We fit out unmanned aircraft for a mountain fire brigade whose crews reach the fire by van, on roads that stop short of it.
They need an unmanned helicopter that searches with a camera, then carries two extinguishing canisters to the fire and drops them.

1. Quantity: 40 aircraft a year.
2. Payload: 42 kg. This is two of the brigade's dry-powder canisters, with their carrier and the camera. Each canister weighs 19 kg, is 620 mm long and 245 mm across (255 mm over its rib).
3. Take-off mass with that payload, before fuel: 82 kg at most.
4. Either canister can be dropped alone, or both together, within 0.5 s of the command. The aircraft must stay under control with one left.
5. Search flight without canisters: 3 hours.
6. If the main power fails in flight, the aircraft must still come down under control.
7. It starts on a remote command, with nobody near the rotor, from -10 to 35 °C. It must hold a hover with both canisters at 35 °C.
8. The gimbal camera is ours: 640 g, fixed from above by four M4 threads on a 90 x 60 mm grid. It must see ahead and straight down with the canisters on.
9. It lands on rough ground. Loaded canisters, with whatever holds them, stay at least 200 mm above the plane of the landing gear's feet.
10. With all rotors turning, it is no longer than 4.2 m.
11. Packed for the van, without canisters, it fits a space 1.8 m long, 1.4 m wide and 1.3 m high. Main blades may come off. Wiring must stay connected.

---

**What the hover asks for**

The weights of the pieces add up to about 90 kg with canisters and empty tanks, so I size for 90 kg and not for the 82 kg allowed.

- Lift: 90 x 9.81 = 883 N.
- A 3.2 m rotor sweeps 8.04 m². Ideal hover power is 883 x √(883 / (2 x 1.2 x 8.04)) = 6.0 kW.
- With real losses I estimate 9.4 kW, which is 90 N m at 1000 rpm.
- With one canister gone, the centre of mass moves 19 x 168 / 71 = 45 mm sideways.

**Choices that set the layout**

| Question | Chosen | Alternative, and why it loses |
|---|---|---|
| Energy | Petrol | Battery: a light hover takes about 4.1 kW. Three hours need 12 kWh, or 62 kg at 0.2 kWh/kg, more than the whole empty aircraft may weigh |
| Engine | Opposed twin | Single cylinder: its piston's shaking force has no opposite piston to cancel it |
| Tail drive | Electric motor on the boom | Shaft or belt: it needs a coupling that parts at the fold |
| Packing | Hinged boom | Fixed boom: 2.7 m from nose to boom end, against 1.8 m. A plug-off boom would break the wiring |
| Rotor head | Teetering, with elastic dampers | Free teeter: it passes no moment to the airframe when the load is off centre |
| Blade | Aluminium spar, spruce afterbody | Solid aluminium: about twice the mass, so twice the pull on the root |

**Keeping the blades off the tail propeller**

The tail axis stands at 1600 + 5 + 260 = 1865 mm behind the mast, so the two discs do not overlap in plan. A blade that teeters or bends down cannot reach the propeller. I estimate the least gap at 37 mm. Rotors turning, the aircraft is 1600 + 2125 = 3725 mm long.

**From crankshaft to mast**

Bore 64 and stroke 44 mm give 283 cc. At 5.5 bar mean pressure this two-stroke gives 5.5e5 x 283e-6 / 2π = 24.8 N m. A 24:48 toothed belt and a 16:56 bevel pair make 7:1, so 7000 rpm becomes 1000.

A sprag freewheel in the large pulley lets the rotor run on when the engine stops. The mast's upper ball bearing takes the lift into the gearbox cover.

| Axis | Needed | Provided |
|---|---|---|
| Main rotor | 90 N m in hover, estimated | 160 N m peak; 125 with the generator fully loaded |
| Tail | 90 / 1.865 = 48 N; 86 N at peak torque | 520 mm propeller, 3 kW motor |
| Swashplate servos, three | 400 N peak a link (estimated) x 28 mm = 11.2 N m | 6 N m rated, 12 peak: missed, since 12 / 11.2 leaves a margin of only 7 %. A stalled servo can bring the aircraft down, so stronger ones must go in, sized from measured link loads; they cost mass and current, and one converter alone must still feed them |
| Release hooks, four | 300 N peak x 0.2 friction x 14 mm = 0.8 N m | 0.7 N m rated, 2 peak |

**Holding 19 kN at each blade root**

A blade of 2.3 kg with its centre of mass near 0.75 m pulls with 2.3 x 0.75 x 104.7² = 19 kN. The pull runs through two fitted bolts into the grip. From there it passes through a roller thrust bearing and a flanged sleeve to one M10 end screw in the spindle. That screw sees 19,000 / 58 = 328 MPa, a third of class 12.9's proof stress of 970. Tightening load and fatigue come on top and must be worked out before release.

Two polyurethane dampers sit between mast head and hub. With one canister I estimate about 3° of teeter, inside the 6° stops; gusts and steering add to it, and their share is still to be calculated.

**A tail that folds with its wires in**

The 38 x 1.5 mm boom sees 86 N x 1333 mm = 115 N m at its root, which is 76 MPa against a yield of 240. The hinge stands 37 mm to port of the boom's axis, and the tail swings 155°. Leads cross on the hinge's axis, and the motor cable has a loop that the fold draws in.

To fold, the crew undoes three thumb screws to take off the V of stays. Then they remove the clamp screw, the safety pin and the rod of the long whip antenna. The whip's foot stays on the boom with its lead, which a one-piece whip would make them unplug.

**Hanging and dropping the canisters**

Two square rails hang under the frame. Each canister lies in two wire slings against acetal pads. A hook's bill is an arc about its own pivot, so the load does not turn the servo, which works only against friction. A rubber buffer squeezed 2 mm at 75 N/mm holds each sling at 150 N.

**Heat and fuel**

The nose radiator with two fans sheds about 160 W/K x (105 - 35) = 11 kW. I estimate that a hover gives the water 8 kW, and about 10 with full tanks. With so little to spare, the core must be sized again from the engine's measured heat. The tanks hold nearly 12 litres each and sit on either side of the mast.

**Materials and processes at 40 a year**

This volume does not repay die-casting or injection tools. Shapes come from bar, sheet and tube, with simple moulds for shells and tanks.

| Pieces | Material | Process and what it asks |
|---|---|---|
| Skids, legs, cross tubes, nose frame | 6061-T6 tube | Sawn, coped, welded: straight tubes |
| Side plates, boom deck | 7075-T6, 2 mm | Laser-cut; the side plates' dowel seats are milled |
| Trays | 5052-H32, 1.5 mm | Laser-cut and folded |
| Crankcase, cylinders, heads, gearbox, sockets, clamps | 6061-T6 | Milled: inside corners rounded for the cutter |
| Hub, mast head, grips, swash rings | 7075-T6 | Milled, bearing seats in line |
| Mast, input shaft, crank halves, spindle | 42CrMo4 | Turned; the spindle hardened and ground |
| Connecting rods, thrust sleeves | 16MnCr5 | Case-hardened and ground where needles run |
| Cylinder liners | Cast iron | Turned and honed |
| Exhaust and its shield | Stainless 304 | Bent, rolled, sawn and laser-cut, then welded |
| Blades | 7075-T6 and spruce | Routed, bonded |
| Shells | ASA, 1.5 mm | Thermoformed halves: 2° of draft |
| Tanks | HDPE, 3 mm | Rotomoulded: corners of 14 mm radius |

Bought: bearings, gears, belt, clutch, freewheel, pistons, starter-generator, servos, tail motor, radiator, pumps and avionics.

**Power and wiring**

The generator feeds a 48 V bus, buffered by a 5 Ah battery. Two converters side by side supply the 12 V board. Hooks, camera, lamp and engine sit behind fuses. Faults of the first three spare the flight controls, but the engine's line also feeds the coil of the tail motor's contactor: if it fails, engine and tail stop together. The coil needs a fused feed of its own, through a second pole of the stop switch, so that the switch still stops the tail.

**Order of assembly and service**

1. Weld the landing gear and nose frame.
2. Build engine, gearbox with rotor head, and trays on the bench.
3. Screw each to the starboard plate and fit the belt; the port plate closes the frame.
4. Fit exhaust, tail and camera, wire and plumb the frame, then close the shells.
5. Fit tanks and rack with their lines, then bolt in the blades.

The engine slides 4 mm in slots to tension the belt. Shells come off by screws on posts.

**Check against the brief**

1. 40 a year: met; no process here needs a larger run.
2. Payload 42 kg: to be tested. Full tanks raise the estimated hover torque to 90 x (107/90)^1.5 = 117 N m, against 125. That reserve is thin.
3. 82 kg: missed, at about 90 kg. No single piece can shed 8 kg, so I ask the buyer: may it take off at 90 kg, plus what stronger servos add?
4. Drop: to be tested. A hook opens 80° at 350°/s in 0.23 s. Control with one canister also needs flight tests.
5. Three hours: to be tested. About 7.5 kW at 0.45 kg/kWh burns 10 kg, roughly 14 litres of 23.
6. Power failure: to be tested. With 25 A for the tail and up to 8 A for the converters, the battery lasts 5 / 33 h = 9 minutes. The descent on the freewheeling rotor has yet to be calculated.
7. Start: to be tested. Hover at 35 °C: missed with full tanks. The starter puts 12 x π = 38 J into half a turn, against an estimated 28 J of compression. A 300 W heater warms the coolant. At 35 °C the air is 4.5 % thinner than assumed above: a hover with full tanks then needs about 119 N m, while the 125 shrink to about 118. The engine needs more torque, and the buyer must say how high it has to hover.
8. Camera: met, on its 90 x 60 mm M4 grid. Its rear end is 382 mm ahead of the canisters' noses.
9. Ground clearance: met, 239 mm under the slings against 200, less an estimated sag of under 10. Rough landings: not shown; the legs' strength must be worked out with the softened metal at their welds.
10. Length, rotors turning: met, 3.73 m against 4.2.
11. Packed size: met, about 1.56 x 1.25 x 1.15 m in 1.8 x 1.4 x 1.3. Wiring: met, since the long whip's foot keeps its lead when the rod unscrews.

Trade-offs, the first of which a heat test has yet to allow:

- The silencer, at an estimated 300 °C, lies about 36 mm from the plastic canisters. Bare, it could melt them or burn a hand that loads them, and so could its equally hot tailpipe, which points down between them. A shield of 0.5 mm stainless sheet therefore covers the silencer's underside and back with an air gap of 10 mm, and its ends with 5 mm. A sleeve goes round the tailpipe, 5 mm off it. The shield comes within about 25 mm of the canisters and gets hot too, so a heat test must still show that they and the hand are safe.
- The blade thrust bearings have an estimated life of only 530 hours in cruise, so they are a service item. One in ten fails by then, so a shorter replacement interval has to be set from rig tests before release.

**Weak servos: still to be cured**

The model that follows still has the 12 N m servos. They must change before its release: the link loads have to be measured, and the servos' torque, case and current worked out from them. With every load at its peak the 12 V board draws 27.3 A, so one converter of 30 A has only 2.7 A left for stronger ones. The release also waits for the buyer's answer on the mass.

design.py (build123d, millimetres) builds the pieces and their assembly, and ends with product, the parts list, where each made piece names the folder of its shop programs. Part 1 of 5:

FILE: design.py
"""Rescue unmanned helicopter: opposed twin engine, two-blade rotor, folding electric tail, twin canister rack."""

import math
from bisect import bisect
from contextlib import contextmanager
from functools import cache
from itertools import accumulate

from build123d import *


# X is to port, Y aft, Z up. The skids are sized from the ground; all else from the airframe's datum,
# where the mast's axis meets the plane of the two cross tubes.
NOSE_UP = 2
DATUM = (0, -18, 591)
SIDES = (1, -1)

# Fits, on the diameter
PRESS, K5, N7, SLIDE, BOND, LEAD_IN = 0.02, 0.012, -0.012, 0.04, 0.1, 0.5
DRIVE_FIT, HOT_SEAT, PIN_PRESS, LINER_PRESS = 0.03, -0.045, 0.07, 0.09  # gears and hubs on shafts; bearings in aluminium that runs hot; crank pins; liners
DOWEL_PLAY, DOWEL_SLOT, FLATS_PLAY = 0.02, (1, 0.05), 0.1  # in a reamed hole; along and across a slot; over the flats of a bought shaft
PITCH = {3: 0.5, 4: 0.7, 5: 0.8, 6: 1, 8: 1.25, 10: 1.5}
FINE_PITCH, END_WASHER, SUNK_HEAD = 1, {6: 3, 8: 4}, 9
CLEAR = {3: 3.4, 4: 4.5, 5: 5.5, 6: 6.6, 8: 9, 10: 11}

# Landing gear
GEAR_D, GEAR_WALL, LEG_WALL, TRACK, SPLAY = 32, 2, 3, 1000, 23
SKID_Y, FOOT_Y, CROSS_Y = (-475, 508), (-403, 339), (-267, 309)
TOE_LENGTH, TOE_RISE = 190, 22
NOSE_D, NOSE_WALL, NOSE_ROOT_X, NOSE_CORNER = 25, 1.5, 212, (135, -688, 26)
HOOK_BOLTS, HOOK_CENTRE, HOOK_R, HOOK_T = (78, 130), (40, 88), (22, 31), 4
SADDLE_T, SADDLE_HALF, SADDLE_TOP, SADDLE_BOLT, SADDLE_SCREW, CLAMP_GAP = 16, 30, 40, 23, (12, 31), 0.5
TOE_BALL, BAR_TIES_X, RAIL_TIES_Y = 37, (-25, 50, 110), (-400, -325)

# Frame
PLATE_X, PLATE_T, WINDOW_R, PLATE_DOWEL = 82, 2, 8, 4
PLATE_OUTLINE = [(-404, 22), (420, 22), (545, 135), (545, 205), (400, 262), (-140, 262), (-290, 316), (-449, 346), (-647, 250), (-634, 226), (-420, 118)]
PLATE_WINDOWS = [
    [(-590, 238), (-468, 296), (-450, 166)], [(-425, 165), (-442, 312), (-340, 292), (-370, 182)], [(-342, 182), (-312, 272), (-250, 182)],
    [(-280, 282), (-150, 238), (-215, 185)], [(-205, 46), (-205, 160), (-135, 215), (-135, 46)], [(-112, 130), (-112, 240), (-68, 240), (-68, 190)],
    [(-105, 90), (105, 90), (40, 182), (-40, 182)], [(-28, 202), (28, 202), (28, 244), (-28, 244)], [(-38, 40), (85, 40), (85, 70), (-38, 70)],
    [(70, 185), (70, 230), (200, 230), (125, 110)], [(150, 95), (232, 222), (300, 130), (195, 130)], [(262, 230), (335, 230), (335, 135)],
    [(162, 42), (162, 72), (205, 90), (275, 90), (262, 42)], [(305, 62), (305, 100), (365, 190), (385, 190), (385, 95), (360, 66)],
    [(435, 130), (435, 222), (502, 196), (502, 140)]]
ENGINE_WINDOWS = [(130, 105, 24), (166, 58, 5)]  # length, height, corner radius: for the cylinder, and for its pads
SPACER_D, POST_D, POST_STUD = 12, 12, 14
TRAY_LENGTH, TRAY_T, TRAY_FLANGE, TRAY_SCREW, CLINCH_HOLE = 300, 1.5, 26, (120, 16), 5.4
TRAYS = {"engine": (20, 54), "power": (335, 92), "avionics": (260, 232)}  # y of the middle, z of the underside
# Bought units on the trays: tray, x, y on it, width, length, height, sockets
UNITS = {
    "Engine controller": ("engine", 32, -25, 60, 100, 28, 8), "Coolant pump": ("engine", -44, -122, 50, 56, 52, 1),
    "Preheater": ("engine", 50, -122, 40, 50, 48, 1), "Fuel pump": ("engine", 0, 122, 70, 36, 36, 3), "Data radio": ("engine", -38, -15, 50, 80, 22, 5),
    "Header tank": ("engine", 0, 58, 110, 60, 52, 4), "Rectifier": ("power", -36, -75, 66, 120, 36, 8), "Tail controller": ("power", 38, -75, 50, 110, 30, 4),
    "Converter": ("power", -38, 24, 70, 60, 30, 2), "Standby converter": ("power", 38, 24, 70, 60, 30, 2), "Contactor": ("power", -48, 118, 48, 54, 36, 4),
    "Flight controller": ("avionics", 0, -40, 90, 46, 24, 10), "Battery": ("avionics", 0, 72, 104, 146, 48, 2), "Load switch": ("avionics", 0, -108, 108, 50, 22, 8)}
HUNG_UNITS = ["Load switch"]  # under their tray
# Hose barbs of the units: root, direction, diameter
BARBS = {"Coolant pump": [((-4, -10, 46), (-3, -6, 7), 16), ((20, 8, 36), (1, 0, 0), 12), ((-14, -20, 36), (-2, -3, 0), 12)],
         "Preheater": [((-15, 8, 36), (-1, 0, 0), 12), ((8, -20, 36), (2, -3, 0), 12)],
         "Thermostat": [((-10, 0, -30), (-3, 1, -4), 16), ((20, 0, -28), (1, 0, 0), 12), ((-20, 0, -20), (-5, 0, -1), 12)]}
BARB_LENGTH, UNIT_SOCKET, UNIT_SCREW_INSET = 22, (12, 6), 9
SWITCHES = {"Stop switch": (-8, 128, 12), "Master switch": (28, 118, 22)}  # x, y on the power tray, and their thread
BOARD, BOARD_Y, BOARD_HOLES, BOARD_LIFT = (130, 72, 1.6), -108, (120, 62), 8
SERVO_PLUGS = ["front starboard hook", "rear starboard hook", "rear port hook", "front port hook", "servo 2", "servo 1", "servo 3"]
POWER_PLUGS = ["nose", "lamp", "stop switch", "engine", "fuel pump", "contactor"]
PLUGS = {"supply": (-10, -7.5), "standby supply": (16, -5), "flight controller": (0, 29), "radio": (30, 29),  # where they stand on the board
         **{name: (16 * (k - 3), 12) for k, name in enumerate(SERVO_PLUGS)}, **{name: (13 * (k - 3.5), -28) for k, name in enumerate(POWER_PLUGS)}}

# Engine: loop-scavenged two-stroke opposed twin
ENGINE_Y, CRANK_Z, BORE, THROW, ROD_LENGTH, STAGGER = -300, 112, 64, 22, 88, 14
CASE_X, CASE_Z, CASE_BODY, CASE_PAD, CASE_END, CASE_NOSE_D = 62, 47, 40, 61, 82, 62
CHAMBER_D, CHAMBER_DEPTH, INTAKE_D, INTAKE_SCREW, INTAKE_FLANGE = 80, 35.5, 30, (-26, 27), 5
CASE_BOLT, CASE_DOWEL, STATOR_PCD, MOUNT_AT, MOUNT_LUG = (27, 40), (18.5, -42), 52, (72, 40), 14
WEB_T, ROD_T, ROD_SHANK, ROD_FILLET, BIG_END, SMALL_END = 11, 16, 6, 1.5, (20, 26, 33), (15, 19, 25)  # pin, race, eye
CRANK_STEPS = [(74, 22.5, 34.5), (27, 34.5, CHAMBER_DEPTH), (20 + K5, CHAMBER_DEPTH, 74), (20 - SLIDE / 2, 74, 86), (18 - SLIDE / 2, 106, 149)]  # diameter, from, to; a 1 : 10 taper between the last two
CRANK_KEY = (6, 6, 28, 112)  # DIN 6885: width, height, length, middle
SPIGOT_D, SPIGOT_DEPTH, LINER_D, BARREL_D, FOOT, DECK = 82, 30, 68, 99, 54, 138.5
CYLINDER_STEPS = [(SPIGOT_D - SLIDE, FOOT, CASE_X), (92, CASE_X, 85), (BARREL_D, 85, DECK)]
JACKET_R, JACKET_W, JACKET_FLOORS, JACKET_WELLS = 41.7, 10.4, (113, 89), [(38, 9), (120, 120), (313, 9)]  # wells between the ducts: first angle, span
LINER_SEAT, LINER_BORE = 135, BORE + 0.03  # under its collar; as honed, before the shrink closes it
LINER_STEPS = [(LINER_D, FOOT, JACKET_FLOORS[0]), (LINER_D + LINER_PRESS, JACKET_FLOORS[0], LINER_SEAT), (73, LINER_SEAT, DECK)]
INLET_PAD, INLET_X, NIPPLE_D, NIPPLE_HIGH = 56, 100, 14, 19
EXHAUST_X, EXHAUST_PORT, EXHAUST_PAD, EXHAUST_SCREW = 102, (34, 16, 5.2), (58, 54, 120), 22  # open for 163 degrees
TRANSFER_X, TRANSFER_PORT, TRANSFER_R, TRANSFER_AIM = 99, (28, 10, 3.2), 43, (-14, 62)  # open for 126 degrees; both streams meet behind the axis, at this angle
HEAD_BOLT, HEAD_GASKET, HEAD_TOP, HEAD_CHAMBER, PLUG_SEAT, RELEASE_VALVE_Y = 37.5, 0.5, 164, (42, 148), 158, -19
OUTLET_PAD, OUTLET_X, HEAD_WAY, HEAD_CHANNEL = 52, 154, (7, 47, 22), (210, 120)  # ways over the chamber: diameter, where they cross, angle
EXHAUST_D, PIPE_WALL, PIPE_LEGS, PIPE_R, PIPE_SWING, FLANGE_T, FLANGE_GASKET = 28, 1, (56, 46, 160), (45, 85), 15, 6, 1.5
SILENCER_D, SILENCER_LENGTH, SILENCER_Y, TAILPIPE, STRAP_Z, WRAP_T = 64, 280, -205, 70, 33, 2.5
SHIELD_D, SHIELD_LENGTH, SHIELD_T, SHIELD_FRONT, TAIL_SHIELD = 84, 292, 0.5, 33, (38, 50)  # inside diameter; how far it reaches forward; bore and length of the tailpipe's sleeve

# Main drive
BELT_PITCH, BELT_W, BELT_Y, BELT_SET, PULLEY_TEETH = 8, 30, -169, 4, (24, 48)
INPUT_Z, BEVEL_MODULE, BEVEL_TEETH, BEVEL_FACE = 232, 2.5, (16, 56), 20
BOX_R, BOX_WALL, BOX_Z, BOX_FRONT = 74, 4, (191, 264), 88
BOX_SCREWS = [(y, z) for y in (-48, 48) for z in (205, 240)]
COVER_SCREWS = [(68, 48), (-68, 48), (68, -48), (-68, -48), (0, 81), (30, -79), (-30, -79)]
COVER_T, TOWER_D, TOWER_TOP, DRAIN_AT, BREATHER_AT = 7, 62, 306, (0, 40), (30, 48)
COVER_SPIGOT, COVER_DOWEL, COVER_DOWELS, SUMP = 4.5, 5, [(76, 48), (-76, -48)], 14
PICKUP_AT, PICKUP_LENGTH = (0, 71.7, 213), 26
HOUSING_STEPS = [(50 - SLIDE, 80, BOX_FRONT), (72, BOX_FRONT, 94), (50, 94, 146)]
HOUSING_BORES, HOUSING_PCD = [(42 + N7, 80, 95), (37, 95, 123), (42 + N7, 123, 146)], 61
HOUSING_GROOVE = (47.6, 83, 85.2)
PINION_BORE, FREEWHEEL, SHIM_T = 16, (47, 28), 1
PINION_NOSE, PINION_FLATS, PINION_STEP = 14, 11, 67
INPUT_COLLAR = (25, HOUSING_BORES[1][1], HOUSING_BORES[1][2] - SHIM_T)
INPUT_STEPS = [(PINION_NOSE + K5, 52, PINION_STEP), (PINION_BORE + DRIVE_FIT, PINION_STEP, 80.5), (20 + K5, 80.5, INPUT_COLLAR[1]), INPUT_COLLAR, (20 + K5, INPUT_COLLAR[2], 182.5)]
PULLEY_KEY, CROWN_KEY, FREEWHEEL_KEY = (6, 6, 22, 168), (8, 7, 28, 213.5), (6, 4, 22, 0)
MAST_D, MAST_BORE = 25, 12
MAST_STEPS = [(20 + K5, 183, 195), (MAST_D + DRIVE_FIT, 195, 232), (30, 232, 280), (MAST_D + K5, 280, 296), (MAST_D - SLIDE, 296, 491)]
CIRCLIPS = {47: (49.5, 41, 1.75), 72: (75, 66, 2.5), 55: (52, 60.2, 2)}  # DIN 472 and 471 by their seat: groove, free edge, thickness

# Swashplate and servos
SWASH_Z, SWASH_TRAVEL, SWASH_TILT, LINK_R, SERVO_LINK_R, UPPER_BALL_Z, BALL_W = 385, 25, 10, 45, 60, 14, 12
SERVO_ANGLES, SERVO_Z, SERVO_ARM, SERVO_SWING = (90, 210, 330), 298, 28, 27
SERVO_CASE, SERVO_EARS, SERVO_TOP, BRACKET_V, BRACKET_FEET = (30, -15, 45, 50), (8, -20.5, 50.5), 14, (24, 32), (39, 53)
GUIDE_Y, GUIDE_T, GUIDE_W, GUIDE_SLOT, GUIDE_SCREW = -62, 3, 26, (5.2, 56), (7, -80)
DRIVER_Z, DRIVER_PIVOT, DRIVE_ARM, EYE_SHANK = 455, 24, 22, 24
SWASH_CLIPS = {47: -9, 55: -4.5, 72: -4.5}  # the circlips under the two bearings: seat, height

# Rotor
HUB_Z, ROTOR_AZIMUTH, ROTOR_R = 517, 13, 1600
HUB_BLOCK, HUB_BARREL, HUB_CHAMFER, MAST_HEAD, HUB_BOLT_Z = (33, 28, 22), (42, 49), (10, 16), (22.5, 20.5, -56), -41
TEETER_CAP, TEETER_THREAD = (30, 3, 26), (4, 8)  # the cap's diameter, thickness and seat; size and depth in the pin
TEETER, TEETER_PIN, TEETER_BUSH, TRUNNION_R, HUB_POCKET = 6, 8, (10, 8.5, 15), 12, (20, 21.55, 14)
TEETER_DAMPER, DAMPER_BEVEL, DAMPER_Z = (9, 8, 34), (1.5, 2), -20.5  # free thickness, height, length; its lead-in; its lower edge
SPINDLE_D, SPINDLE_TIP, SPINDLE_STEP, SPINDLE_HALF, SPINDLE_FILLET = 22, 17, 68.5, 98, 1.5
THRUST_T, THRUST_WASHER, SLEEVE_FLANGE, SLEEVE_END, SLEEVE_FILLET = 9, 2.75, (29, 3.5), 102, 0.5
GRIP_D, GRIP_X, GRIP_BORE, GRIP_SHOULDER, FORK_X, FORK_HALF, FORK_GAP = 40, 53, 30, (69, 74), (95, 106), (22, 23), 31
BLADE_BOLTS, ROOT_T, ARM_SCREWS, ARM_PAD = {10: 155, 6: 126}, FORK_GAP - 0.1, (62, 88), 25
# Blade stations: radius, leading edge, chord, thickness, incidence
BLADE_ROWS = [(113.5, -24, 66, 38, 0), (175, -24, 66, 38, 0), (230, -26, 84, 21, 2), (340, -30, 120, 15, 5), (1500, -30, 120, 15, 5),
              (1560, -24, 110, 13, 5), (ROTOR_R, -4, 80, 9, 5)]
SPAR_BACK, SPAR_REBATE = [(210, 16), (400, -3), (1500, -3), (ROTOR_R + 10, 15)], 8  # radius and y of the joint with the afterbody

# Tail
TAIL_ROTOR_D, DISC_GAP = 520, 5
TAIL_Y = ROTOR_R + DISC_GAP + TAIL_ROTOR_D // 2  # set back until its disc lies wholly behind the main rotor's, out of reach of a blade that teeters or bends
STUB_Y, BOOM_END, BOOM_BLOCK_Y, BOOM_BLOCK, BOOM_SCREW = 396, TAIL_Y + 47, (410, 525), (14, 26), 10
DECK_SCREWS = [(s * x, y) for x in (24, 72) for s in SIDES for y in BOOM_BLOCK_Y]
FOLD_Y, FOLD_ANGLE, SOCKET_LENGTH, SOCKET_HALF, SOCKET_FLOOR, KNUCKLE, FOLD_LUG = 735, 155, 55, 24, 10, (37, 8), (14, 37)
CLAMP_Y = {"front antenna": 800, "stays": 1300, "lamp": 1470, "guard front": BOOM_END - 246, "rear antenna": BOOM_END - 154, "guard rear": BOOM_END - 14}
CLAMP_T, CLAMP_HALF, CLAMP_EAR = 14, (23, 28), (28, 9)
STAY_D, STAY_WALL, STAY_FLAT, STAY_EYE, STAY_FRONT, STAY_REAR, STAY_BAR = 12, 1, 24, 10, (60, 405, 62), (11, 1268, 126), 16
TAIL_AZIMUTH, MOTOR_FACE, MOTOR_LENGTH, MOTOR_SCREW, MOTOR_CABLE_Y, MOTOR_CABLE_HOLE = 30, 27, 34, (15, 28), TAIL_Y - 59, 22
BOOM_TIES_Y, WHIP_FOOT = (900, 1100, 1380, 1580), 14
GUARD_BAR, GUARD_START, GUARD_LEGS = (12, 3), CLAMP_Y["guard front"] - 10, [(58, 63, 12), (262, -153, 40), (213.83, -90, 8), (25, 0, 0)]  # straight, bend, radius

# Cooling
GRILLE_AT, GRILLE_SLOPE, GRILLE_T, FAN, FAN_T, FAN_HOLES = (0, -561, 325), 26, 1.5, 140, 38, 124.5
RADIATOR_T, RADIATOR_LENGTH, RADIATOR_SCREW, THERMOSTAT_Y, THERMOSTAT_SCREW, SENDER_X = 55, 336, (90, -50), 155, (36, -12), 58

# Tanks
TANK_X, TANK_Y, TANK_Z, TANK_R, TANK_WALL = (125, 265), (-145, 245), (57, 296), 14, 3
TANK_PANELS = [(-128, 188, 102, 2), (-128, 138, 164, 4)]  # from, to, lower edge, depth
FILLER_AT, FILLER_D, FILLER_PITCH, FILLER_TOP = (205, 38), 62, 5, 326
TANK_INSERT_X, TANK_OUTLET, TANK_VENT, COCK_HIGH = (155, 235), (205, 175), (175, -75), 32
INSERT_DEPTH, COCK_TAIL, CLUNK, CLUNK_Y = 12, 26, (16, 30), -30
TANK_BOSS = [(30, -3, 0), (16, 0, 12)]  # feet and outlet: diameter, from, to

# Rack and canisters
RACK_Y, BEARER, BEARER_HALF, RAIL, RAIL_HALF, RAIL_Z, HANGER_X, HANGER_D = (-68, 115), (20, 1.5), 248, (25, 2), 366, -88, 68, 12
CANISTER_X, CANISTER_Y, CANISTER_Z, CANISTER_D, TIES_Y = 168, -112, -222, 245, (-50, 97, 135)
PAD_HALF, PAD_T, PAD_SCREW, SLING_D = 62, 20, 50, 4
RACK_TIES_X, TUBE_CORNER = (96, 262), 0.5
SLING_BUFFER = (16, 10)  # as squeezed
LATCH_X, LATCH_DROP, LATCH_BOLTS, BILL_R, BILL_W, LATCH_HOOK_T, LATCH_SWING = 300, 24, (25, 52), 17, 6, 5, 80
LATCH_EARS, LATCH_EAR_Z, SERVO_SPLINE = (-34.85, 14.65), 5, (25, 5.9, 5.4)  # standard servo: holes 49.5 x 10, spline of 25 teeth

# Nose camera
CAMERA_AT, CAMERA_D, BAR_CLAMP_X, BAR_CLAMP, CAMERA_PLATE, DAMPER_GRID = (0, -701, -111), 90, 80, (24, 20, 12, 18), (210, 130, -680), (90, 60)
ROD_ANTENNAS, TRANSMITTER_Y = {1: (-622, 0), -1: (-378, -7)}, -725  # by side: y, lean

# Shell. Rows: y, half width, bottom, top, height of the widest line, fullness.
SHELL_WALL = 1.5
SHELL_ROWS = [
    (-780, 66, 136, 162, 149, 2.6), (-774, 90, 121, 177, 149, 3), (-755, 106, 96, 200, 149, 3.5), (-725, 116, 76, 226, 149, 3.8),
    (-680, 123, 56, 258, 150, 4), (-600, 130, 24, 305, 152, 4), (-520, 134, -4, 345, 155, 4), (-410, 139, -34, 386, 160, 4),
    (-300, 142, -50, 412, 165, 4), (-200, 143, -56, 428, 168, 4), (-100, 143, -58, 436, 170, 4), (0, 142, -58, 435, 170, 4),
    (110, 139, -56, 423, 170, 4), (225, 133, -48, 398, 170, 4), (355, 123, -34, 350, 170, 4), (440, 114, -10, 312, 172, 4),
    (505, 106, 32, 278, 174, 4), (570, 97, 98, 238, 177, 4), (620, 88, 150, 205, 180, 3.4), (644, 77, 168, 193, 181, 2.7)]
SHELL_DRAFT, TIP_DRAFT, SHELL_STEP, SHELL_POINTS = 2, 6e-5, 14, 48
SEAM_Y, SEAM_GAP, KEEL_X = -10, 1, 0.07
CHEEK_AT, CHEEK_HALF, CHEEK_RISE, CHEEK_BLEND = (-98, 172), (545, 178), 37, 46
BLISTER_Y, BLISTER_Z, BLISTER_RISE = (-430, -190, -120, -30), (0, 116, 182), 50
COLLAR_FOOT, COLLAR_TOP, COLLAR_RIM = (390, 85, 133), (480, 59, 107), 468  # height, half width, half length
BELLY_CUT = [(-680, -90), (-680, 68), (-584, 40), (-474, 28), (-150, 20), (-148, 110), (-150, 350), (-20, 352), (40, 346), (90, 336),
             (140, 318), (170, 300), (250, 300), (250, 20), (410, 20), (445, 28), (500, 62), (560, 122), (596, 148), (660, 148), (660, -90)]
FAN_WINDOW, BOOM_NOTCH, TRIM_R = (73, -690, -426), (24, 600), 4
TOP_VENT_Y, TOP_VENT_X, TOP_VENT_W = range(-380, -219, 16), (10, 56), 7
SIDE_GRILLE_AT, SIDE_GRILLE_D, SIDE_GRILLE_TURN = (163, -512, 174), 112, 3
FRONT_POSTS, REAR_POSTS, SEAT_D = [(168, -313, 296), (168, -308, 46)], [(149, 357, 217), (109, 353, 42)], 16
BOOM_Z, BOOM_D, BOOM_WALL = 168, 38, 1.5

PORT, STARBOARD, AFT, FORE, UP, DOWN = (1, 0, 0), (-1, 0, 0), (0, 1, 0), (0, -1, 0), (0, 0, 1), (0, 0, -1)
AIRFRAME = Pos(*DATUM) * Rot(-NOSE_UP, 0, 0)
GRILLE = Pos(*GRILLE_AT) * Rot(GRILLE_SLOPE, 0, 0)
COVER_TOP = BOX_Z[1] + COVER_T
PLATE_OUT = PLATE_X + PLATE_T
HEAD_FACE = DECK + HEAD_GASKET
MAST_SOCKET, GRIP_RING = MAST_STEPS[-1][2] + 0.4 - HUB_Z - MAST_HEAD[2], (SPINDLE_D + 2 * BOND, GRIP_D, GRIP_X - HUB_BARREL[1] - BOND)
PIPE_DROP = sum(PIPE_R) + PIPE_LEGS[1]
SILENCER_INLET, SILENCER_Z = EXHAUST_X - PIPE_DROP * math.sin(math.radians(PIPE_SWING)), CRANK_Z - PIPE_DROP * math.cos(math.radians(PIPE_SWING))
GIMBAL_TOP = NOSE_CORNER[2] - BAR_CLAMP[1] - GUIDE_T - CAMERA_AT[2]


# ---------------------------------------------------------------- features
def polar(r, angle):
    return r * math.cos(math.radians(angle)), r * math.sin(math.radians(angle))


def corners(a, b):
    return [(a, b), (-a, b), (-a, -b), (a, -b)]


def bolt_circle(d):
    return [polar(d / 2, angle) for angle in range(45, 360, 90)]


def at(point, z=UP, x=None):
    return Plane(point, x_dir=x, z_dir=z).location


def spot(place, *point):
    return (place * Pos(*point)).position


def heading(place, way):
    return spot(place, *way) - place.position


def block(x, y, z, mode=Mode.ADD):
    with Locations((min(x), min(y), min(z))):
        Box(*(abs(b - a) for a, b in (x, y, z)), align=Align.MIN, mode=mode)


def boss(point, way, d, length, mode=Mode.ADD):
    with Locations(at(point, way)):
        Cylinder(d / 2, length, align=(Align.CENTER, Align.CENTER, Align.MIN), mode=mode)


def revolved(points, mode=Mode.ADD):
    """A half section (radius, z), turned about Z."""
    with BuildSketch(Plane.XZ) as section:
        Polygon(*points, align=None)
    return revolve(section.sketch, Axis.Z, mode=mode)


def sunk(points, way, section):
    tool = revolved(section, Mode.PRIVATE)
    with Locations(*[at(p, way) for p in points]):
        add(tool, mode=Mode.SUBTRACT)


def drilled(points, way, d, depth, lead=0):
    """Holes from these points, with a lead-in chamfer if they take a fit."""
    sunk(points, way, [(0, 0), *[(d / 2 + lead, 0)] * bool(lead), (d / 2, lead), (d / 2, depth), (0, depth)])


def tapped(points, way, d, depth, pitch=None):
    """Blind threads: the major diameter, and the tap drill three pitches deeper."""
    pitch = pitch or PITCH[d]
    core, end = (d - pitch) / 2, depth + 3 * pitch
    sunk(points, way, [(0, 0), (d / 2, 0), (d / 2, depth), (core, depth), (core, end), (0, end + core * math.tan(math.radians(20)))])


def contour(steps, inside=False, lead=LEAD_IN):
    """Radius and z along turned steps (diameter, from, to), with a chamfer on each edge that stands out; a gap between two is a taper."""
    points, way = [], -1 if inside else 1
    for k, (d, z0, z1) in enumerate(steps):
        c0, c1 = (lead if not 0 <= n < len(steps) else min(lead, max(0, way * (d - steps[n][0]) / 2)) * (steps[n][2] == z0 or steps[n][1] == z1) for n in (k - 1, k + 1))
        points += [(d / 2 - way * c0, z0), (d / 2, z0 + lead * bool(c0)), (d / 2, z1 - lead * bool(c1)), (d / 2 - way * c1, z1)]
    return [p for p, q in zip(points, [(-1, 0)] + points) if math.dist(p, q) > 1e-6]


def turned(steps, bores=(), lead=LEAD_IN):
    inner = contour(bores, True, lead) if bores else [(0, steps[0][1]), (0, steps[-1][2])]
    revolved(contour(steps, False, lead) + inner[::-1])


def shoulder_roots(part, d, z):
    return part.edges().filter_by(GeomType.CIRCLE).filter_by(lambda e: abs(abs(e.center().Z) - z) < 0.01 and abs(2 * e.radius - d) < 0.1)


def ring(bore, d, z0, z1, mode=Mode.ADD):
    revolved([(bore / 2, z0), (d / 2, z0), (d / 2, z1), (bore / 2, z1)], mode)


def clip_groove(seat, z):
    """Diameter, from and to of the groove for a circlip that lies under z."""
    return CIRCLIPS[seat][0], z - CIRCLIPS[seat][2] - 0.1, z


def grooved(seat, z):
    d, low, top = clip_groove(seat, z)
    ring(*sorted((d, CIRCLIPS[seat][1])), low, top, Mode.SUBTRACT)


def spline_outline(play=0):
    teeth, *sizes = SERVO_SPLINE
    return [polar((sizes[k % 2] + play) / 2, 180 * k / teeth) for k in range(2 * teeth)]


def keyseat(d, key):
    """DIN 6885 seat on the +X side of a shaft."""
    width, high, length, middle = key
    with BuildSketch(Plane((d / 2 - 0.6 * high, 0, middle), x_dir=UP, z_dir=PORT)) as seat:
        SlotOverall(length, width)
    extrude(seat.sketch, high, mode=Mode.SUBTRACT)


def keyed_bore(d, key, z0, z1):
    drilled([(0, 0, z0)], UP, d, z1 - z0)
    block((0, d / 2 + 0.4 * key[1] + 0.2), (-key[0] / 2, key[0] / 2), (z0, z1), Mode.SUBTRACT)


def servo_flats(d, play=0):
    """A servo's output, over its round and over its flats."""
    return d - SLIDE + play, d / 2 + 1 - SLIDE + play


def servo_socket(d, z, depth):
    """Takes the two flats of a servo's output"""
    with BuildSketch(Plane.XY.offset(z)) as mouth:
        SlotOverall(*servo_flats(d, FLATS_PLAY))
    extrude(mouth.sketch, -depth, mode=Mode.SUBTRACT)


def dowel_slot(d, first, second):
    """Length, width and angle of the slot for the second dowel of a pair: it points at the first, so that their distance is free."""
    return d + DOWEL_SLOT[0], d + DOWEL_SLOT[1], math.degrees(math.atan2(first[1] - second[1], first[0] - second[0]))


def dowel_seats(d, *pairs):
    """A reamed hole and a slot for each pair of dowels"""
    with BuildSketch() as seats:
        for first, second in pairs:
            with Locations(first):
                Circle((d + DOWEL_PLAY) / 2)
            with Locations(second):
                SlotOverall(*dowel_slot(d, first, second))
    return seats.sketch


def sleeve(bore, d, length, lead=0):
    with BuildPart() as part:
        turned([(d, 0, length)], [(bore, 0, length)] * bool(bore), lead)
    return part.part


# ---------------------------------------------------------------- landing gear
def gear_tube(name, side=1):
    """Plane, length, size, wall and ends of a tube. An end is square, mitred to a tube that leaves that way, or coped onto one."""
    bend, heel, *feet = (Vector(side * TRACK / 2, y, GEAR_D / 2) for y in SKID_Y + FOOT_Y)
    (ahead, rise), (up, inward) = polar(TOE_LENGTH, TOE_RISE), polar(1, SPLAY)
    toe = bend + Vector(-side * inward * rise, -ahead, up * rise)
    tops = [p + Vector(side * (TRACK / 2 - (p.Z - GEAR_D / 2) * inward / up), 0, 0) for p in (spot(AIRFRAME, 0, y, 0) for y in CROSS_Y)]
    root, corner = spot(AIRFRAME, side * NOSE_ROOT_X, CROSS_Y[0], 0), spot(AIRFRAME, side * NOSE_CORNER[0], *NOSE_CORNER[1:])
    across = Vector(-side, 0, 0)

    def bridge(end, way):
        return end, Vector(-end.X, end.Y, end.Z), ("mitre", way), ("mitre", Vector(-way.X, way.Y, way.Z))

    a, b, first, last = {
        "skid": (bend, heel, ("mitre", toe - bend), None), "toe": (bend, toe, ("mitre", heel - bend), None),
        "front leg": (feet[0], tops[0], ("cope", Vector(FORE)), ("mitre", across)), "rear leg": (feet[1], tops[1], ("cope", Vector(FORE)), ("mitre", across)),
        "front cross tube": bridge(tops[0], feet[0] - tops[0]), "rear cross tube": bridge(tops[1], feet[1] - tops[1]),
        "nose rail": (root, corner, ("cope", across), ("mitre", across)), "nose bar": bridge(corner, root - corner)}[name]
    along = (b - a).normalized()
    plane = Plane(a, x_dir=first[1] - along * first[1].dot(along), z_dir=along)
    ends = [e and (e[0], plane.to_local_coords(a + e[1].normalized())) for e in (first, last)]
    return plane, (b - a).length, *((NOSE_D, NOSE_WALL) if "nose" in name else (GEAR_D, GEAR_WALL if name in ("skid", "toe") else LEG_WALL)), ends


def welded_tube(name, side=1):
    _, length, d, wall, ends = gear_tube(name, side)
    with BuildPart() as tube:
        ring(d - 2 * wall, d, -d if ends[0][0] == "mitre" else 5, length + d * bool(ends[1]))
        for z, inward, end in zip((0, length), (UP, DOWN), ends):
            if end and end[0] == "mitre":
                split(bisect_by=Plane((0, 0, z), z_dir=Vector(inward) - end[1]))
            elif end:
                drilled([end[1] * -d], end[1], GEAR_D, 2 * d)
        if name == "front leg":
            drilled([(0, -d, z) for z in HOOK_BOLTS], AFT, CLEAR[5], 2 * d)
    return tube.part


def make_skid():
    return welded_tube("skid")


def make_toe():
    return welded_tube("toe")


def make_front_leg_port():
    return welded_tube("front leg")


def make_front_leg_starboard():
    return welded_tube("front leg", -1)


def make_rear_leg_port():
    return welded_tube("rear leg")


def make_rear_leg_starboard():
    return welded_tube("rear leg", -1)


def make_front_cross_tube():
    return welded_tube("front cross tube")


def make_rear_cross_tube():
    return welded_tube("rear cross tube")


def make_nose_rail():
    return welded_tube("nose rail")


def make_nose_bar():
    return welded_tube("nose bar")


def make_wheel_hook():
    """Takes the axle of the ground-handling wheels."""
    (x, y), (inner, outer) = HOOK_CENTRE, HOOK_R
    with BuildPart() as hook:
        with BuildSketch():
            with Locations((0, sum(HOOK_BOLTS) / 2)):
                SlotCenterToCenter(HOOK_BOLTS[1] - HOOK_BOLTS[0], 18, rotation=90)
            Polygon((0, y - 12), (x, y - 12), (x, y + outer - 1), (0, y + outer + 3), align=None)
            with Locations(HOOK_CENTRE):
                Circle(outer)
                Circle(inner, mode=Mode.SUBTRACT)
            Polygon((9, y - 40), (x + 40, y - 40), (x + 40, y - 12), (9, y - 12), align=None, mode=Mode.SUBTRACT)
            with Locations(*[(0, z) for z in HOOK_BOLTS]):
                Circle(CLEAR[5] / 2, mode=Mode.SUBTRACT)
        extrude(amount=HOOK_T)
    return hook.part


def half_clamp(d, half, high, thick):
    """One half of a clamp round a tube that lies along X."""
    with BuildSketch(Plane.YZ) as side:
        Polygon((-half, CLAMP_GAP), (half, CLAMP_GAP), (half, high), (-half, high), align=None)
        fillet(side.vertices().group_by(Axis.Y)[-1], 2)
        Circle(d / 2, mode=Mode.SUBTRACT)
    extrude(side.sketch, thick / 2, both=True)


def make_saddle():
    with BuildPart() as saddle:
        half_clamp(GEAR_D, SADDLE_HALF, SADDLE_TOP, SADDLE_T)
        tapped([(0, s * SADDLE_BOLT, CLAMP_GAP) for s in SIDES], UP, 5, 12)
        drilled([(-SADDLE_T / 2, s * SADDLE_SCREW[0], SADDLE_SCREW[1]) for s in SIDES], PORT, 5, SADDLE_T)
    return saddle.part


def make_saddle_cap():
    with BuildPart() as cap:
        half_clamp(GEAR_D, SADDLE_HALF, 20, SADDLE_T)
        drilled([(0, s * SADDLE_BOLT, 0) for s in SIDES], UP, CLEAR[5], 20)
    return cap.part


def make_bar_clamp():
    half, high, thick, bolt = BAR_CLAMP
    with BuildPart() as clamp:
        half_clamp(NOSE_D, half, high, thick)
        drilled([(0, s * bolt, 0) for s in SIDES], UP, CLEAR[4], high)
        drilled([(0, 0, 0)], UP, 5, high)  # M5 for an antenna
    return clamp.part


def make_camera_plate():
    wide, long, middle = CAMERA_PLATE
    with BuildPart() as plate:
        with BuildSketch():
            RectangleRounded(wide, long, 10)
            with Locations(*[(x, y + NOSE_CORNER[1] - middle) for x, y in corners(BAR_CLAMP_X, BAR_CLAMP[3])],
                           *[(x / 2, y / 2 + CAMERA_AT[1] - middle) for x, y in corners(*DAMPER_GRID)], *[(s * 25, TRANSMITTER_Y - middle) for s in SIDES]):
                Circle(CLEAR[4] / 2, mode=Mode.SUBTRACT)
            with Locations((-48, 40), (48, 40)):
                RectangleRounded(76, 28, 8, mode=Mode.SUBTRACT)
        extrude(amount=GUIDE_T)
    return plate.part


# ---------------------------------------------------------------- frame
def stay_plane():
    """The plane of the two stays, from the middle of their front eyes."""
    return Pos(0, *STAY_FRONT[1:]) * Rot(math.degrees(math.atan2(STAY_REAR[2] - STAY_FRONT[2], STAY_REAR[1] - STAY_FRONT[1])), 0, 0)


def plate_screws():
    """Thread and places (y, z) of the screws through a side plate."""
    bar = spot(stay_plane(), 0, 0, STAY_WALL + STAY_BAR / 2)
    return {
        "saddles": (5, [(y + s * SADDLE_SCREW[0], SADDLE_SCREW[1]) for y in CROSS_Y for s in SIDES]),
        "gearbox": (6, BOX_SCREWS), "engine": (6, [(ENGINE_Y + y, CRANK_Z + z) for y, z in corners(*MOUNT_AT)]), "stay bar": (6, [(bar.Y, bar.Z)]),
        "boom": (5, [(y, BOOM_Z + s * BOOM_SCREW) for y in BOOM_BLOCK_Y for s in SIDES]),
        "radiator": (5, [(p.Y, p.Z) for p in (spot(GRILLE, 0, s * RADIATOR_SCREW[0], RADIATOR_SCREW[1]) for s in SIDES)]),
        "trays": (4, [(y + s * TRAY_SCREW[0], z + TRAY_SCREW[1]) for y, z in TRAYS.values() for s in SIDES]),
        "silencer": (6, [(SILENCER_Y, STRAP_Z)]), "posts": (6, [p[1:] for p in FRONT_POSTS + REAR_POSTS])}


def plate_dowels():
    """Places (y, z) of the dowels that set the mast and the boom in the side plates."""
    return {"gearbox": [(y, (low + top) / 2) for (y, low), (_, top) in zip(BOX_SCREWS[::2], BOX_SCREWS[1::2])], "boom": [(y, BOOM_Z) for y in BOOM_BLOCK_Y]}


def make_side_plate():
    seats = dowel_seats(PLATE_DOWEL, *plate_dowels().values())
    with BuildPart() as plate:
        with BuildSketch() as flat:
            Polygon(*PLATE_OUTLINE, align=None)
            for window in PLATE_WINDOWS:
                Polygon(*window, align=None, mode=Mode.SUBTRACT)
            fillet(flat.vertices(), WINDOW_R)
            with Locations((ENGINE_Y, CRANK_Z)):
                for window in ENGINE_WINDOWS:
                    RectangleRounded(*window, mode=Mode.SUBTRACT)
            add(seats, mode=Mode.SUBTRACT)
            with Locations(*[(y, TRAYS["engine"][1] - BEARER[0] / 2) for y in RACK_Y]):
                Rectangle(BEARER[0] + 0.3, BEARER[0] + 0.3, mode=Mode.SUBTRACT)
            for what, (thread, places) in plate_screws().items():
                with Locations(*places):
                    if what == "engine":  # it slides to set the belt's tension
                        SlotCenterToCenter(BELT_SET, CLEAR[thread], rotation=90, mode=Mode.SUBTRACT)
                    else:
                        Circle(CLEAR[thread] / 2, mode=Mode.SUBTRACT)
        extrude(amount=PLATE_T)
    return plate.part


def make_frame_spacer():
    with BuildPart() as spacer:
        turned([(SPACER_D, -PLATE_X, PLATE_X)])
        for s in SIDES:
            tapped([(0, 0, s * PLATE_X)], (0, 0, -s), 6, POST_STUD)
    return spacer.part


def post_steps(seat):
    return [(6, -POST_STUD, 0), (POST_D, 0, seat[0] - SHELL_WALL - PLATE_OUT)]


def shell_post(seat):
    with BuildPart() as post:
        turned(post_steps(seat))
        ring(4.6, 7, -PLATE_T, 0, Mode.SUBTRACT)  # thread relief
        tapped([(0, 0, post_steps(seat)[1][2])], DOWN, 5, 12)
    return post.part


def make_nose_post():
    return shell_post(FRONT_POSTS[0])


def make_upper_tail_post():
    return shell_post(REAR_POSTS[0])


def make_lower_tail_post():
    return shell_post(REAR_POSTS[1])


def unit_screws(name):
    wide, long = UNITS[name][3:5]
    return [(s * (wide / 2 - UNIT_SCREW_INSET), s * (long / 2 - UNIT_SCREW_INSET)) for s in SIDES]


def tray_holes(kind):
    """x, y and size of the holes in a tray's floor."""
    holes = [(u[1] + (-x if name in HUNG_UNITS else x), u[2] + y, CLEAR[4]) for name, u in UNITS.items() if u[0] == kind for x, y in unit_screws(name)]
    if kind == "engine":
        holes += [(s * HANGER_X, y - TRAYS[kind][0], CLEAR[6]) for s in SIDES for y in RACK_Y]
    if kind == "power":
        holes += [(x, y, d + 0.2) for x, y, d in SWITCHES.values()]
    if kind == "avionics":
        holes += [(x / 2, BOARD_Y + y / 2, CLEAR[3]) for x, y in corners(*BOARD_HOLES)]
    return holes


def tray(kind):
    with BuildPart() as part:
        with BuildSketch(Plane.XZ):
            with Locations((0, TRAY_FLANGE)):
                RectangleRounded(2 * PLATE_X, 2 * TRAY_FLANGE, 2 * TRAY_T)
                RectangleRounded(2 * (PLATE_X - TRAY_T), 2 * (TRAY_FLANGE - TRAY_T), TRAY_T, mode=Mode.SUBTRACT)
                Rectangle(3 * PLATE_X, 2 * TRAY_FLANGE, align=(Align.CENTER, Align.MIN), mode=Mode.SUBTRACT)
        extrude(amount=TRAY_LENGTH / 2, both=True)
        drilled([(-PLATE_X, s * TRAY_SCREW[0], TRAY_SCREW[1]) for s in SIDES], PORT, CLINCH_HOLE, 2 * PLATE_X)
        for x, y, d in tray_holes(kind):
            drilled([(x, y, 0)], UP, d, TRAY_T)
    return part.part


def make_engine_tray():
    return tray("engine")


def make_power_tray():
    return tray("power")


def make_avionics_tray():
    return tray("avionics")


def make_distribution_board():
    with BuildPart() as board:
        with BuildSketch():
            Rectangle(*BOARD[:2])
            with GridLocations(*BOARD_HOLES, 2, 2):
                Circle(1.6, mode=Mode.SUBTRACT)
        extrude(amount=BOARD[2])
    return board.part


# ---------------------------------------------------------------- engine
def make_crankcase_half():
    """Both halves are alike: one is turned half round about Z."""
    wall, pad = 37, 26
    with BuildPart() as case:
        with BuildSketch(Plane.XZ):
            Rectangle(2 * CASE_X, 2 * CASE_Z)
        extrude(amount=-CASE_BODY)
        with BuildSketch(Plane.XZ) as walls:  # round the cylinder seats, with pads for the head bolts
            Rectangle(2 * CASE_X, 2 * wall)
            with GridLocations(2 * CASE_X - pad, 1, 2, 1):
                Rectangle(pad, 2 * CASE_Z)
            fillet(walls.vertices().filter_by(lambda v: abs(v.Y) < wall + 1), 5.5)
        extrude(amount=-CASE_PAD)
        boss((0, 0, 0), AFT, CASE_NOSE_D, CASE_END)
        for x, z in corners(1, 1):  # lugs that reach the side plates
            near, far, high = MOUNT_AT[0] - MOUNT_LUG / 2, MOUNT_AT[0] + MOUNT_LUG / 2, (z * (CASE_Z - MOUNT_LUG), z * CASE_Z)
            block((x * (CASE_X - MOUNT_LUG), x * CASE_X), (CASE_PAD, far), high)
            block((x * CASE_X, x * PLATE_X), (near, far), high)
            tapped([(x * PLATE_X, MOUNT_AT[0], z * MOUNT_AT[1])], (-x, 0, 0), 6, 15.5)
        drilled([(0, 0, 0)], AFT, CHAMBER_D, CHAMBER_DEPTH)
        drilled([(0, CHAMBER_DEPTH, 0)], AFT, 47 + HOT_SEAT, 14, LEAD_IN)  # bearing 6204
        drilled([(0, CASE_END, 0)], FORE, 42 + HOT_SEAT, CASE_END - CHAMBER_DEPTH, LEAD_IN)  # bearing 6004 and seal; the 6204 locates the crank
        for s in SIDES:
            drilled([(s * CASE_X, s * STAGGER, 0)], (-s, 0, 0), SPIGOT_D, SPIGOT_DEPTH)
            tapped([(s * CASE_X, HEAD_BOLT + s * STAGGER, z * HEAD_BOLT) for z in SIDES], (-s, 0, 0), 6, 19.5)
            drilled([(s * CASE_DOWEL[0], 0, CASE_DOWEL[1])], AFT, 4, 9, 0.3)
        drilled([(CASE_BOLT[0], 0, s * CASE_BOLT[1]) for s in SIDES], AFT, CLEAR[6], CASE_BODY)
        drilled([(CASE_BOLT[0], CASE_PAD, s * CASE_BOLT[1]) for s in SIDES], FORE, 12, CASE_PAD - CASE_BODY)
        tapped([(-CASE_BOLT[0], 0, s * CASE_BOLT[1]) for s in SIDES], AFT, 6, 16.5)
        drilled([(0, 0, CASE_Z)], DOWN, INTAKE_D, 16)
        tapped([(*INTAKE_SCREW, CASE_Z)], DOWN, 5, 8.5)
        tapped([(x, CASE_END, z) for x, z in bolt_circle(STATOR_PCD)], FORE, 4, 10)
    return case.part


def make_crank_half():
    _, low, top = CRANK_STEPS[0]
    with BuildPart() as crank:
        turned(CRANK_STEPS)
        drilled([(THROW, 0, low)], UP, BIG_END[0] - PIN_PRESS, top - low + 1, LEAD_IN)
        keyseat(18, CRANK_KEY)
        tapped([(0, 0, CRANK_STEPS[-1][2])], DOWN, 8, 18)
    return crank.part


def make_crank_web():
    with BuildPart() as web:
        with BuildSketch():
            SlotCenterToCenter(2 * THROW, BIG_END[2] + 1)
        extrude(amount=WEB_T / 2, both=True)
        for s in SIDES:
            drilled([(s * THROW, 0, s * WEB_T / 2)], (0, 0, -s), BIG_END[0] - PIN_PRESS, WEB_T, LEAD_IN)
    return web.part

def make_connecting_rod(stock=0):
    """Case-hardened: the needles run in its ground eyes."""
    eyes = {0: BIG_END, ROD_LENGTH: SMALL_END}
    with BuildPart() as rod:
        Box(3 * ROD_LENGTH, 2 * BIG_END[2], ROD_SHANK)
        for x, end in eyes.items():
            boss((x, 0, -ROD_T / 2), UP, end[2], ROD_T)
        fillet(rod.edges().filter_by(GeomType.CIRCLE).filter_by(lambda e: abs(e.center().Z) < ROD_SHANK), ROD_FILLET)
        with BuildSketch() as side:
            for x, end in eyes.items():
                with Locations((x, 0)):
                    Circle(end[2] / 2)
            Polygon((0, -8), (ROD_LENGTH, -6), (ROD_LENGTH, 6), (0, 8), align=None)
            fillet(side.vertices().filter_by(lambda v: abs(v.Y) > 1), 10)
        extrude(amount=ROD_T, both=True, mode=Mode.INTERSECT)
        for x, end in eyes.items():
            drilled([(x, 0, ROD_T / 2)], DOWN, end[1] - 2 * stock, ROD_T, LEAD_IN + stock)
    return rod.part


def exhaust_plane():
    """Across the exhaust duct, with Z along it."""
    return Plane((0, 0, EXHAUST_X), x_dir=AFT, z_dir=PORT)


def transfer_plane(side):
    behind, angle = TRANSFER_AIM
    return Plane((behind, 0, TRANSFER_X), x_dir=(*polar(1, side * angle + 90), 0), z_dir=(*polar(1, side * angle), 0))


def port(plane, size):
    with BuildSketch(plane) as window:
        RectangleRounded(*size)
    extrude(window.sketch, BARREL_D, mode=Mode.SUBTRACT)


def water_ways(*arcs):
    """Slots on the jacket's circle: first angle, span."""
    with BuildSketch() as slots:
        for arc in arcs:
            with BuildLine(mode=Mode.PRIVATE) as middle:
                CenterArc((0, 0), JACKET_R, *arc)
            SlotArc(middle.edge(), JACKET_W)
    return slots.sketch


def make_cylinder():
    """Along Z from the crank's axis, exhaust toward +X. The open-deck jacket reaches as low as the ring runs, on both flanks of the exhaust duct too."""
    (face, wide, top), low = EXHAUST_PAD, CYLINDER_STEPS[-1][1]
    wells = water_ways(*JACKET_WELLS)
    with BuildPart() as barrel:
        turned(CYLINDER_STEPS, lead=0)
        for reach, width, high, turn in ((face, wide, top, 0), (INLET_PAD, NIPPLE_D + 10, INLET_X + 12, 180)):
            with BuildSketch(Plane.XY.offset(low)) as pad:
                Circle(BARREL_D / 2)
                Rectangle(reach, width, rotation=turn, align=(Align.MIN, Align.CENTER))
                fillet(pad.vertices().filter_by(lambda v: abs(v.X) < reach - 1 and abs(v.Y) > 1), 8.3)
            extrude(amount=high - low)
        drilled([(0, 0, DECK)], DOWN, 2 * JACKET_R, DECK - LINER_SEAT)
        drilled([(0, 0, LINER_SEAT)], DOWN, LINER_D, DECK, LEAD_IN)
        ring(*(2 * JACKET_R - s * (JACKET_W + 0.2) for s in SIDES), JACKET_FLOORS[0], DECK, Mode.SUBTRACT)
        extrude(Plane.XY.offset(JACKET_FLOORS[1]) * wells, JACKET_FLOORS[0] - JACKET_FLOORS[1], UP, mode=Mode.SUBTRACT)
        for s in SIDES:
            with BuildSketch(Plane.XY.offset(FOOT)) as duct:
                with Locations((TRANSFER_AIM[0], 0)):
                    Rectangle(BARREL_D, TRANSFER_PORT[0], rotation=s * TRANSFER_AIM[1], align=(Align.MIN, Align.CENTER))
                Circle(TRANSFER_R, mode=Mode.INTERSECT)
                fillet(duct.vertices(), 6.2)
            extrude(amount=TRANSFER_X + TRANSFER_PORT[1] / 2 - FOOT, mode=Mode.SUBTRACT)
        port(exhaust_plane(), EXHAUST_PORT)
        drilled([(face, 0, EXHAUST_X)], STARBOARD, EXHAUST_D - 2 * PIPE_WALL, 8)
        tapped([(face, s * EXHAUST_SCREW, EXHAUST_X) for s in SIDES], STARBOARD, 5, 9.7)
        drilled([(-INLET_PAD, 0, INLET_X)], PORT, NIPPLE_D, INLET_PAD - JACKET_R)  # hose nipple M14 x 1
    return barrel.part


def make_cylinder_liner():
    """Shrunk in above the ports, where the barrel is a closed ring, and clamped by its collar. The ports' edges are broken by hand before the bore is honed"""
    with BuildPart() as liner:
        turned(LINER_STEPS, [(LINER_BORE, FOOT, DECK)])
        port(exhaust_plane(), EXHAUST_PORT)
        for s in SIDES:
            port(transfer_plane(s), TRANSFER_PORT)
    return liner.part


def head_outline():
    with BuildSketch() as outline:
        Circle(BARREL_D / 2)
        for angle in (45, -45):
            SlotCenterToCenter(math.hypot(2 * HEAD_BOLT, 2 * HEAD_BOLT), 14, rotation=angle)
        Polygon((-27, 0), (27, 0), (27, OUTLET_PAD - 11), (11, OUTLET_PAD), (-11, OUTLET_PAD), (-27, OUTLET_PAD - 11), align=None)
        offset(amount=8.3)
        offset(amount=-8.3)
        with Locations(*corners(HEAD_BOLT, HEAD_BOLT)):
            Circle(CLEAR[6] / 2, mode=Mode.SUBTRACT)
    return outline.sketch


def head_ways():
    """Start, direction, diameter and length of the two water ways that are drilled through the outlet."""
    d, y, angle = HEAD_WAY
    along, aside = polar(y, angle)
    return [((0, y, OUTLET_X), (*polar(1, s * angle - 90), 0), d, round(along + math.sqrt(JACKET_R**2 - aside**2))) for s in SIDES]


def make_cylinder_head():
    """Water enters its channel, passes over the chamber on both sides of the plug, and leaves toward +Y."""
    outline, channel = head_outline(), water_ways(HEAD_CHANNEL)
    with BuildPart() as head:
        extrude(Plane.XY.offset(HEAD_FACE) * outline, HEAD_TOP - HEAD_FACE, UP)
        extrude(Plane.XY.offset(HEAD_FACE) * channel, HEAD_TOP - HEAD_FACE - 5, UP, mode=Mode.SUBTRACT)
        drilled([(0, 0, HEAD_FACE)], UP, HEAD_CHAMBER[0], HEAD_CHAMBER[1] - HEAD_FACE)
        drilled([(0, 0, HEAD_TOP)], DOWN, 22, HEAD_TOP - PLUG_SEAT)
        drilled([(0, 0, HEAD_TOP)], DOWN, 10, HEAD_TOP - HEAD_CHAMBER[1])  # spark plug M10 x 1
        tapped([(0, RELEASE_VALVE_Y, HEAD_TOP)], DOWN, 10, 8.5, FINE_PITCH)  # decompression valve M10 x 1
        drilled([(0, RELEASE_VALVE_Y, HEAD_FACE), (0, JACKET_R, HEAD_FACE)], UP, 3, OUTLET_X - HEAD_FACE)  # its passage, and the jacket's air bleed
        tapped([(0, OUTLET_PAD, OUTLET_X)], FORE, NIPPLE_D, 9.5, FINE_PITCH)  # hose nipple M14 x 1
        for start, *way in head_ways():
            drilled([start], *way)
    return head.part


def make_head_gasket():
    """Its one water hole lies by the exhaust, so that all the water passes there."""
    outline, hole = head_outline(), water_ways((sum(HEAD_CHANNEL) - 20, 20))
    with BuildPart() as gasket:
        extrude(outline, HEAD_GASKET, UP)
        extrude(hole, HEAD_GASKET, UP, mode=Mode.SUBTRACT)
        drilled([(0, 0, 0)], UP, BORE + 1, HEAD_GASKET)
        drilled([(0, JACKET_R, 0)], UP, 3, HEAD_GASKET)
    return gasket.part


def along_pipe(bore, d, start=0, short=0):
    """A tube on the exhaust's centre line: forward, down and aft."""
    (first, _, last), (upper, lower) = PIPE_LEGS, PIPE_R
    front = -first - upper
    with BuildPart() as pipe:
        with BuildLine(Plane.YZ):
            Line((-start, 0), (-first, 0))
            RadiusArc((-first, 0), (front, -upper), -upper)
            Line((front, -upper), (front, lower - PIPE_DROP))
            RadiusArc((front, lower - PIPE_DROP), (front + lower, -PIPE_DROP), -lower)
            Line((front + lower, -PIPE_DROP), (front + lower + last - short, -PIPE_DROP))
        with BuildSketch(Plane.XZ.offset(start)):
            Circle(d / 2)
            Circle(bore / 2, mode=Mode.SUBTRACT)
        sweep()
    return pipe.part


def make_exhaust_pipe():
    return along_pipe(EXHAUST_D - 2 * PIPE_WALL, EXHAUST_D)


def make_exhaust_flange(bore=EXHAUST_D, thick=FLANGE_T):
    with BuildPart() as flange:
        with BuildSketch():
            RectangleRounded(2 * EXHAUST_SCREW + 14, EXHAUST_D + 7, 12)
            Circle(bore / 2, mode=Mode.SUBTRACT)
            with GridLocations(2 * EXHAUST_SCREW, 1, 2, 1):
                Circle(CLEAR[5] / 2, mode=Mode.SUBTRACT)
        extrude(amount=thick)
    return flange.part


def make_silencer():
    with BuildPart() as can:
        ring(SILENCER_D - 2 * PIPE_WALL, SILENCER_D, -SILENCER_LENGTH / 2, SILENCER_LENGTH / 2)
        drilled([(0, 0, s * SILENCER_INLET) for s in SIDES], PORT, EXHAUST_D, SILENCER_D)
        drilled([(0, 0, 0)], AFT, EXHAUST_D, SILENCER_D)
    return can.part


def make_silencer_end():
    return sleeve(0, SILENCER_D, PIPE_WALL)


def make_silencer_strap():
    """About the silencer's axis."""
    high = STRAP_Z - SILENCER_Z
    with BuildPart() as strap:
        with BuildSketch() as side:
            Polygon((-22, 0), (22, 0), (11, high + 12), (-11, high + 12), align=None)
            fillet(side.vertices().group_by(Axis.Y)[-1], 8)
            Circle(SILENCER_D / 2, mode=Mode.SUBTRACT)
            with Locations((0, high)):
                SlotCenterToCenter(BELT_SET, CLEAR[6], rotation=90, mode=Mode.SUBTRACT)
        extrude(amount=PLATE_T)
    return strap.part


def make_tailpipe():
    return sleeve(EXHAUST_D - 2 * PIPE_WALL, EXHAUST_D, TAILPIPE)


def make_silencer_shield():
    """About the silencer's axis, X forward and Y down: under the silencer and behind it, where the canisters hang."""
    inner, half = SHIELD_D / 2, SHIELD_LENGTH / 2
    outer = inner + SHIELD_T
    with BuildPart() as shield:
        ring(2 * inner, 2 * outer, -half, half)
        block((-outer - 1, SHIELD_FRONT), (0, outer + 1), (-half - 1, half + 1), Mode.INTERSECT)
        block((-outer, -inner), (-SILENCER_D / 2, 0), (-half, half))
        drilled([(0, 0, 0)], AFT, TAIL_SHIELD[0] + 2 * SHIELD_T, SHIELD_D)
    return shield.part


def make_shield_end():
    return sleeve(0, SHIELD_D + 2 * SHIELD_T, SHIELD_T)


def make_shield_foot():
    """About the silencer's axis. It keeps the air gap."""
    with BuildPart() as foot:
        ring(SILENCER_D, SHIELD_D, 0, PIPE_WALL)
        block((-5, 5), (0, SHIELD_D), (-1, PIPE_WALL + 1), Mode.INTERSECT)
    return foot.part


def make_tailpipe_shield():
    return sleeve(TAIL_SHIELD[0], TAIL_SHIELD[0] + 2 * SHIELD_T, TAIL_SHIELD[1])


# ---------------------------------------------------------------- gearbox
def gearbox_outline():
    with BuildSketch() as outline:
        Circle(BOX_R + BOX_WALL)
        with GridLocations(1, 2 * COVER_SCREWS[0][1], 1, 2):
            Rectangle(2 * PLATE_X, 14)
        Polygon((-37, 0), (-37, -BOX_FRONT), (37, -BOX_FRONT), (37, 0), align=None)
        Polygon((-7, 0), (7, 0), (7, BOX_FRONT), (-7, BOX_FRONT), align=None)
        fillet(outline.vertices().filter_by(lambda v: math.hypot(v.X, v.Y) < BOX_R + BOX_WALL + 0.1 and abs(v.Y) > 1), 8.3)
    return outline.sketch


def make_gearbox_case():
    (low, top), outline = BOX_Z, gearbox_outline()
    with BuildPart() as case:
        extrude(Plane.XY.offset(low) * outline, top - low)
        with BuildSketch(Plane.XY.offset(low)):
            SlotCenterPoint((0, 15), (0, 0), 50)
        extrude(amount=-SUMP)
        drilled([(0, 0, top)], DOWN, 2 * BOX_R, top - low - BOX_WALL)
        drilled([(0, 0, top)], DOWN, 2 * BOX_R + 2.9, 2.8, LEAD_IN)  # O-ring
        drilled([(0, 0, low + BOX_WALL)], DOWN, 42 + N7, 12, LEAD_IN)  # bearing 6004
        drilled([(0, 0, low + BOX_WALL)], DOWN, 36, 14)
        drilled([(0, -BOX_FRONT, INPUT_Z)], AFT, 50, 24, LEAD_IN)
        drilled([(*DRAIN_AT, low - SUMP)], UP, 10, SUMP + BOX_WALL)
        drilled([(x, y, top) for x, y in COVER_DOWELS], DOWN, COVER_DOWEL, 10, 0.3)
        tapped([(x, y, top) for x, y in COVER_SCREWS], DOWN, 5, 11)
        tapped([(x, -BOX_FRONT, INPUT_Z + z) for x, z in bolt_circle(HOUSING_PCD)], AFT, 5, 11.5)
        for s in SIDES:
            tapped([(s * PLATE_X, y, z) for y, z in BOX_SCREWS], (-s, 0, 0), 6, 12)
            drilled([(s * PLATE_X, y, z) for y, z in plate_dowels()["gearbox"]], (-s, 0, 0), PLATE_DOWEL, 14, 0.3)
        drilled([PICKUP_AT], AFT, 8, PICKUP_LENGTH)  # speed pickup M8 x 1
    return case.part


def servo_place(angle):
    """X runs out from the mast under this servo's link."""
    return Rot(0, 0, angle)


def make_gearbox_cover():
    low, outline, seat, dowels = BOX_Z[1], gearbox_outline(), MAST_STEPS[3][1], dowel_seats(COVER_DOWEL, COVER_DOWELS)
    with BuildPart() as cover:
        extrude(Plane.XY.offset(low) * outline, COVER_T)
        ring(82, 2 * BOX_R - 0.25, low - COVER_SPIGOT, low)
        boss((0, 0, low), UP, TOWER_D, TOWER_TOP - low)
        drilled([(0, 0, low)], UP, 52 + N7, seat + 15 - low, LEAD_IN)  # bearing 6205
        drilled([(0, 0, TOWER_TOP)], DOWN, 42, 7, LEAD_IN)  # seal
        drilled([(0, 0, TOWER_TOP)], DOWN, 38, 20)
        feet = [spot(servo_place(a), u, sum(BRACKET_V) / 2, COVER_TOP) for a in SERVO_ANGLES for u in BRACKET_FEET]
        tapped(feet, DOWN, 4, 7.6)  # blind, so that no oil passes
        extrude(Plane.XY.offset(low) * dowels, COVER_T, UP, mode=Mode.SUBTRACT)
        drilled([(s * GUIDE_SCREW[0], GUIDE_SCREW[1], COVER_TOP) for s in SIDES], DOWN, 4, COVER_T)
        drilled([(x, y, COVER_TOP) for x, y in COVER_SCREWS], DOWN, CLEAR[5], COVER_T)
        drilled([(*BREATHER_AT, COVER_TOP)], DOWN, 10, COVER_T + COVER_SPIGOT)
    return cover.part


def make_input_housing():
    with BuildPart() as housing:
        turned(HOUSING_STEPS, HOUSING_BORES)
        ring(HOUSING_GROOVE[0], 52, *HOUSING_GROOVE[1:], Mode.SUBTRACT)
        drilled([(x, y, BOX_FRONT) for x, y in bolt_circle(HOUSING_PCD)], UP, CLEAR[5], 6)
    return housing.part
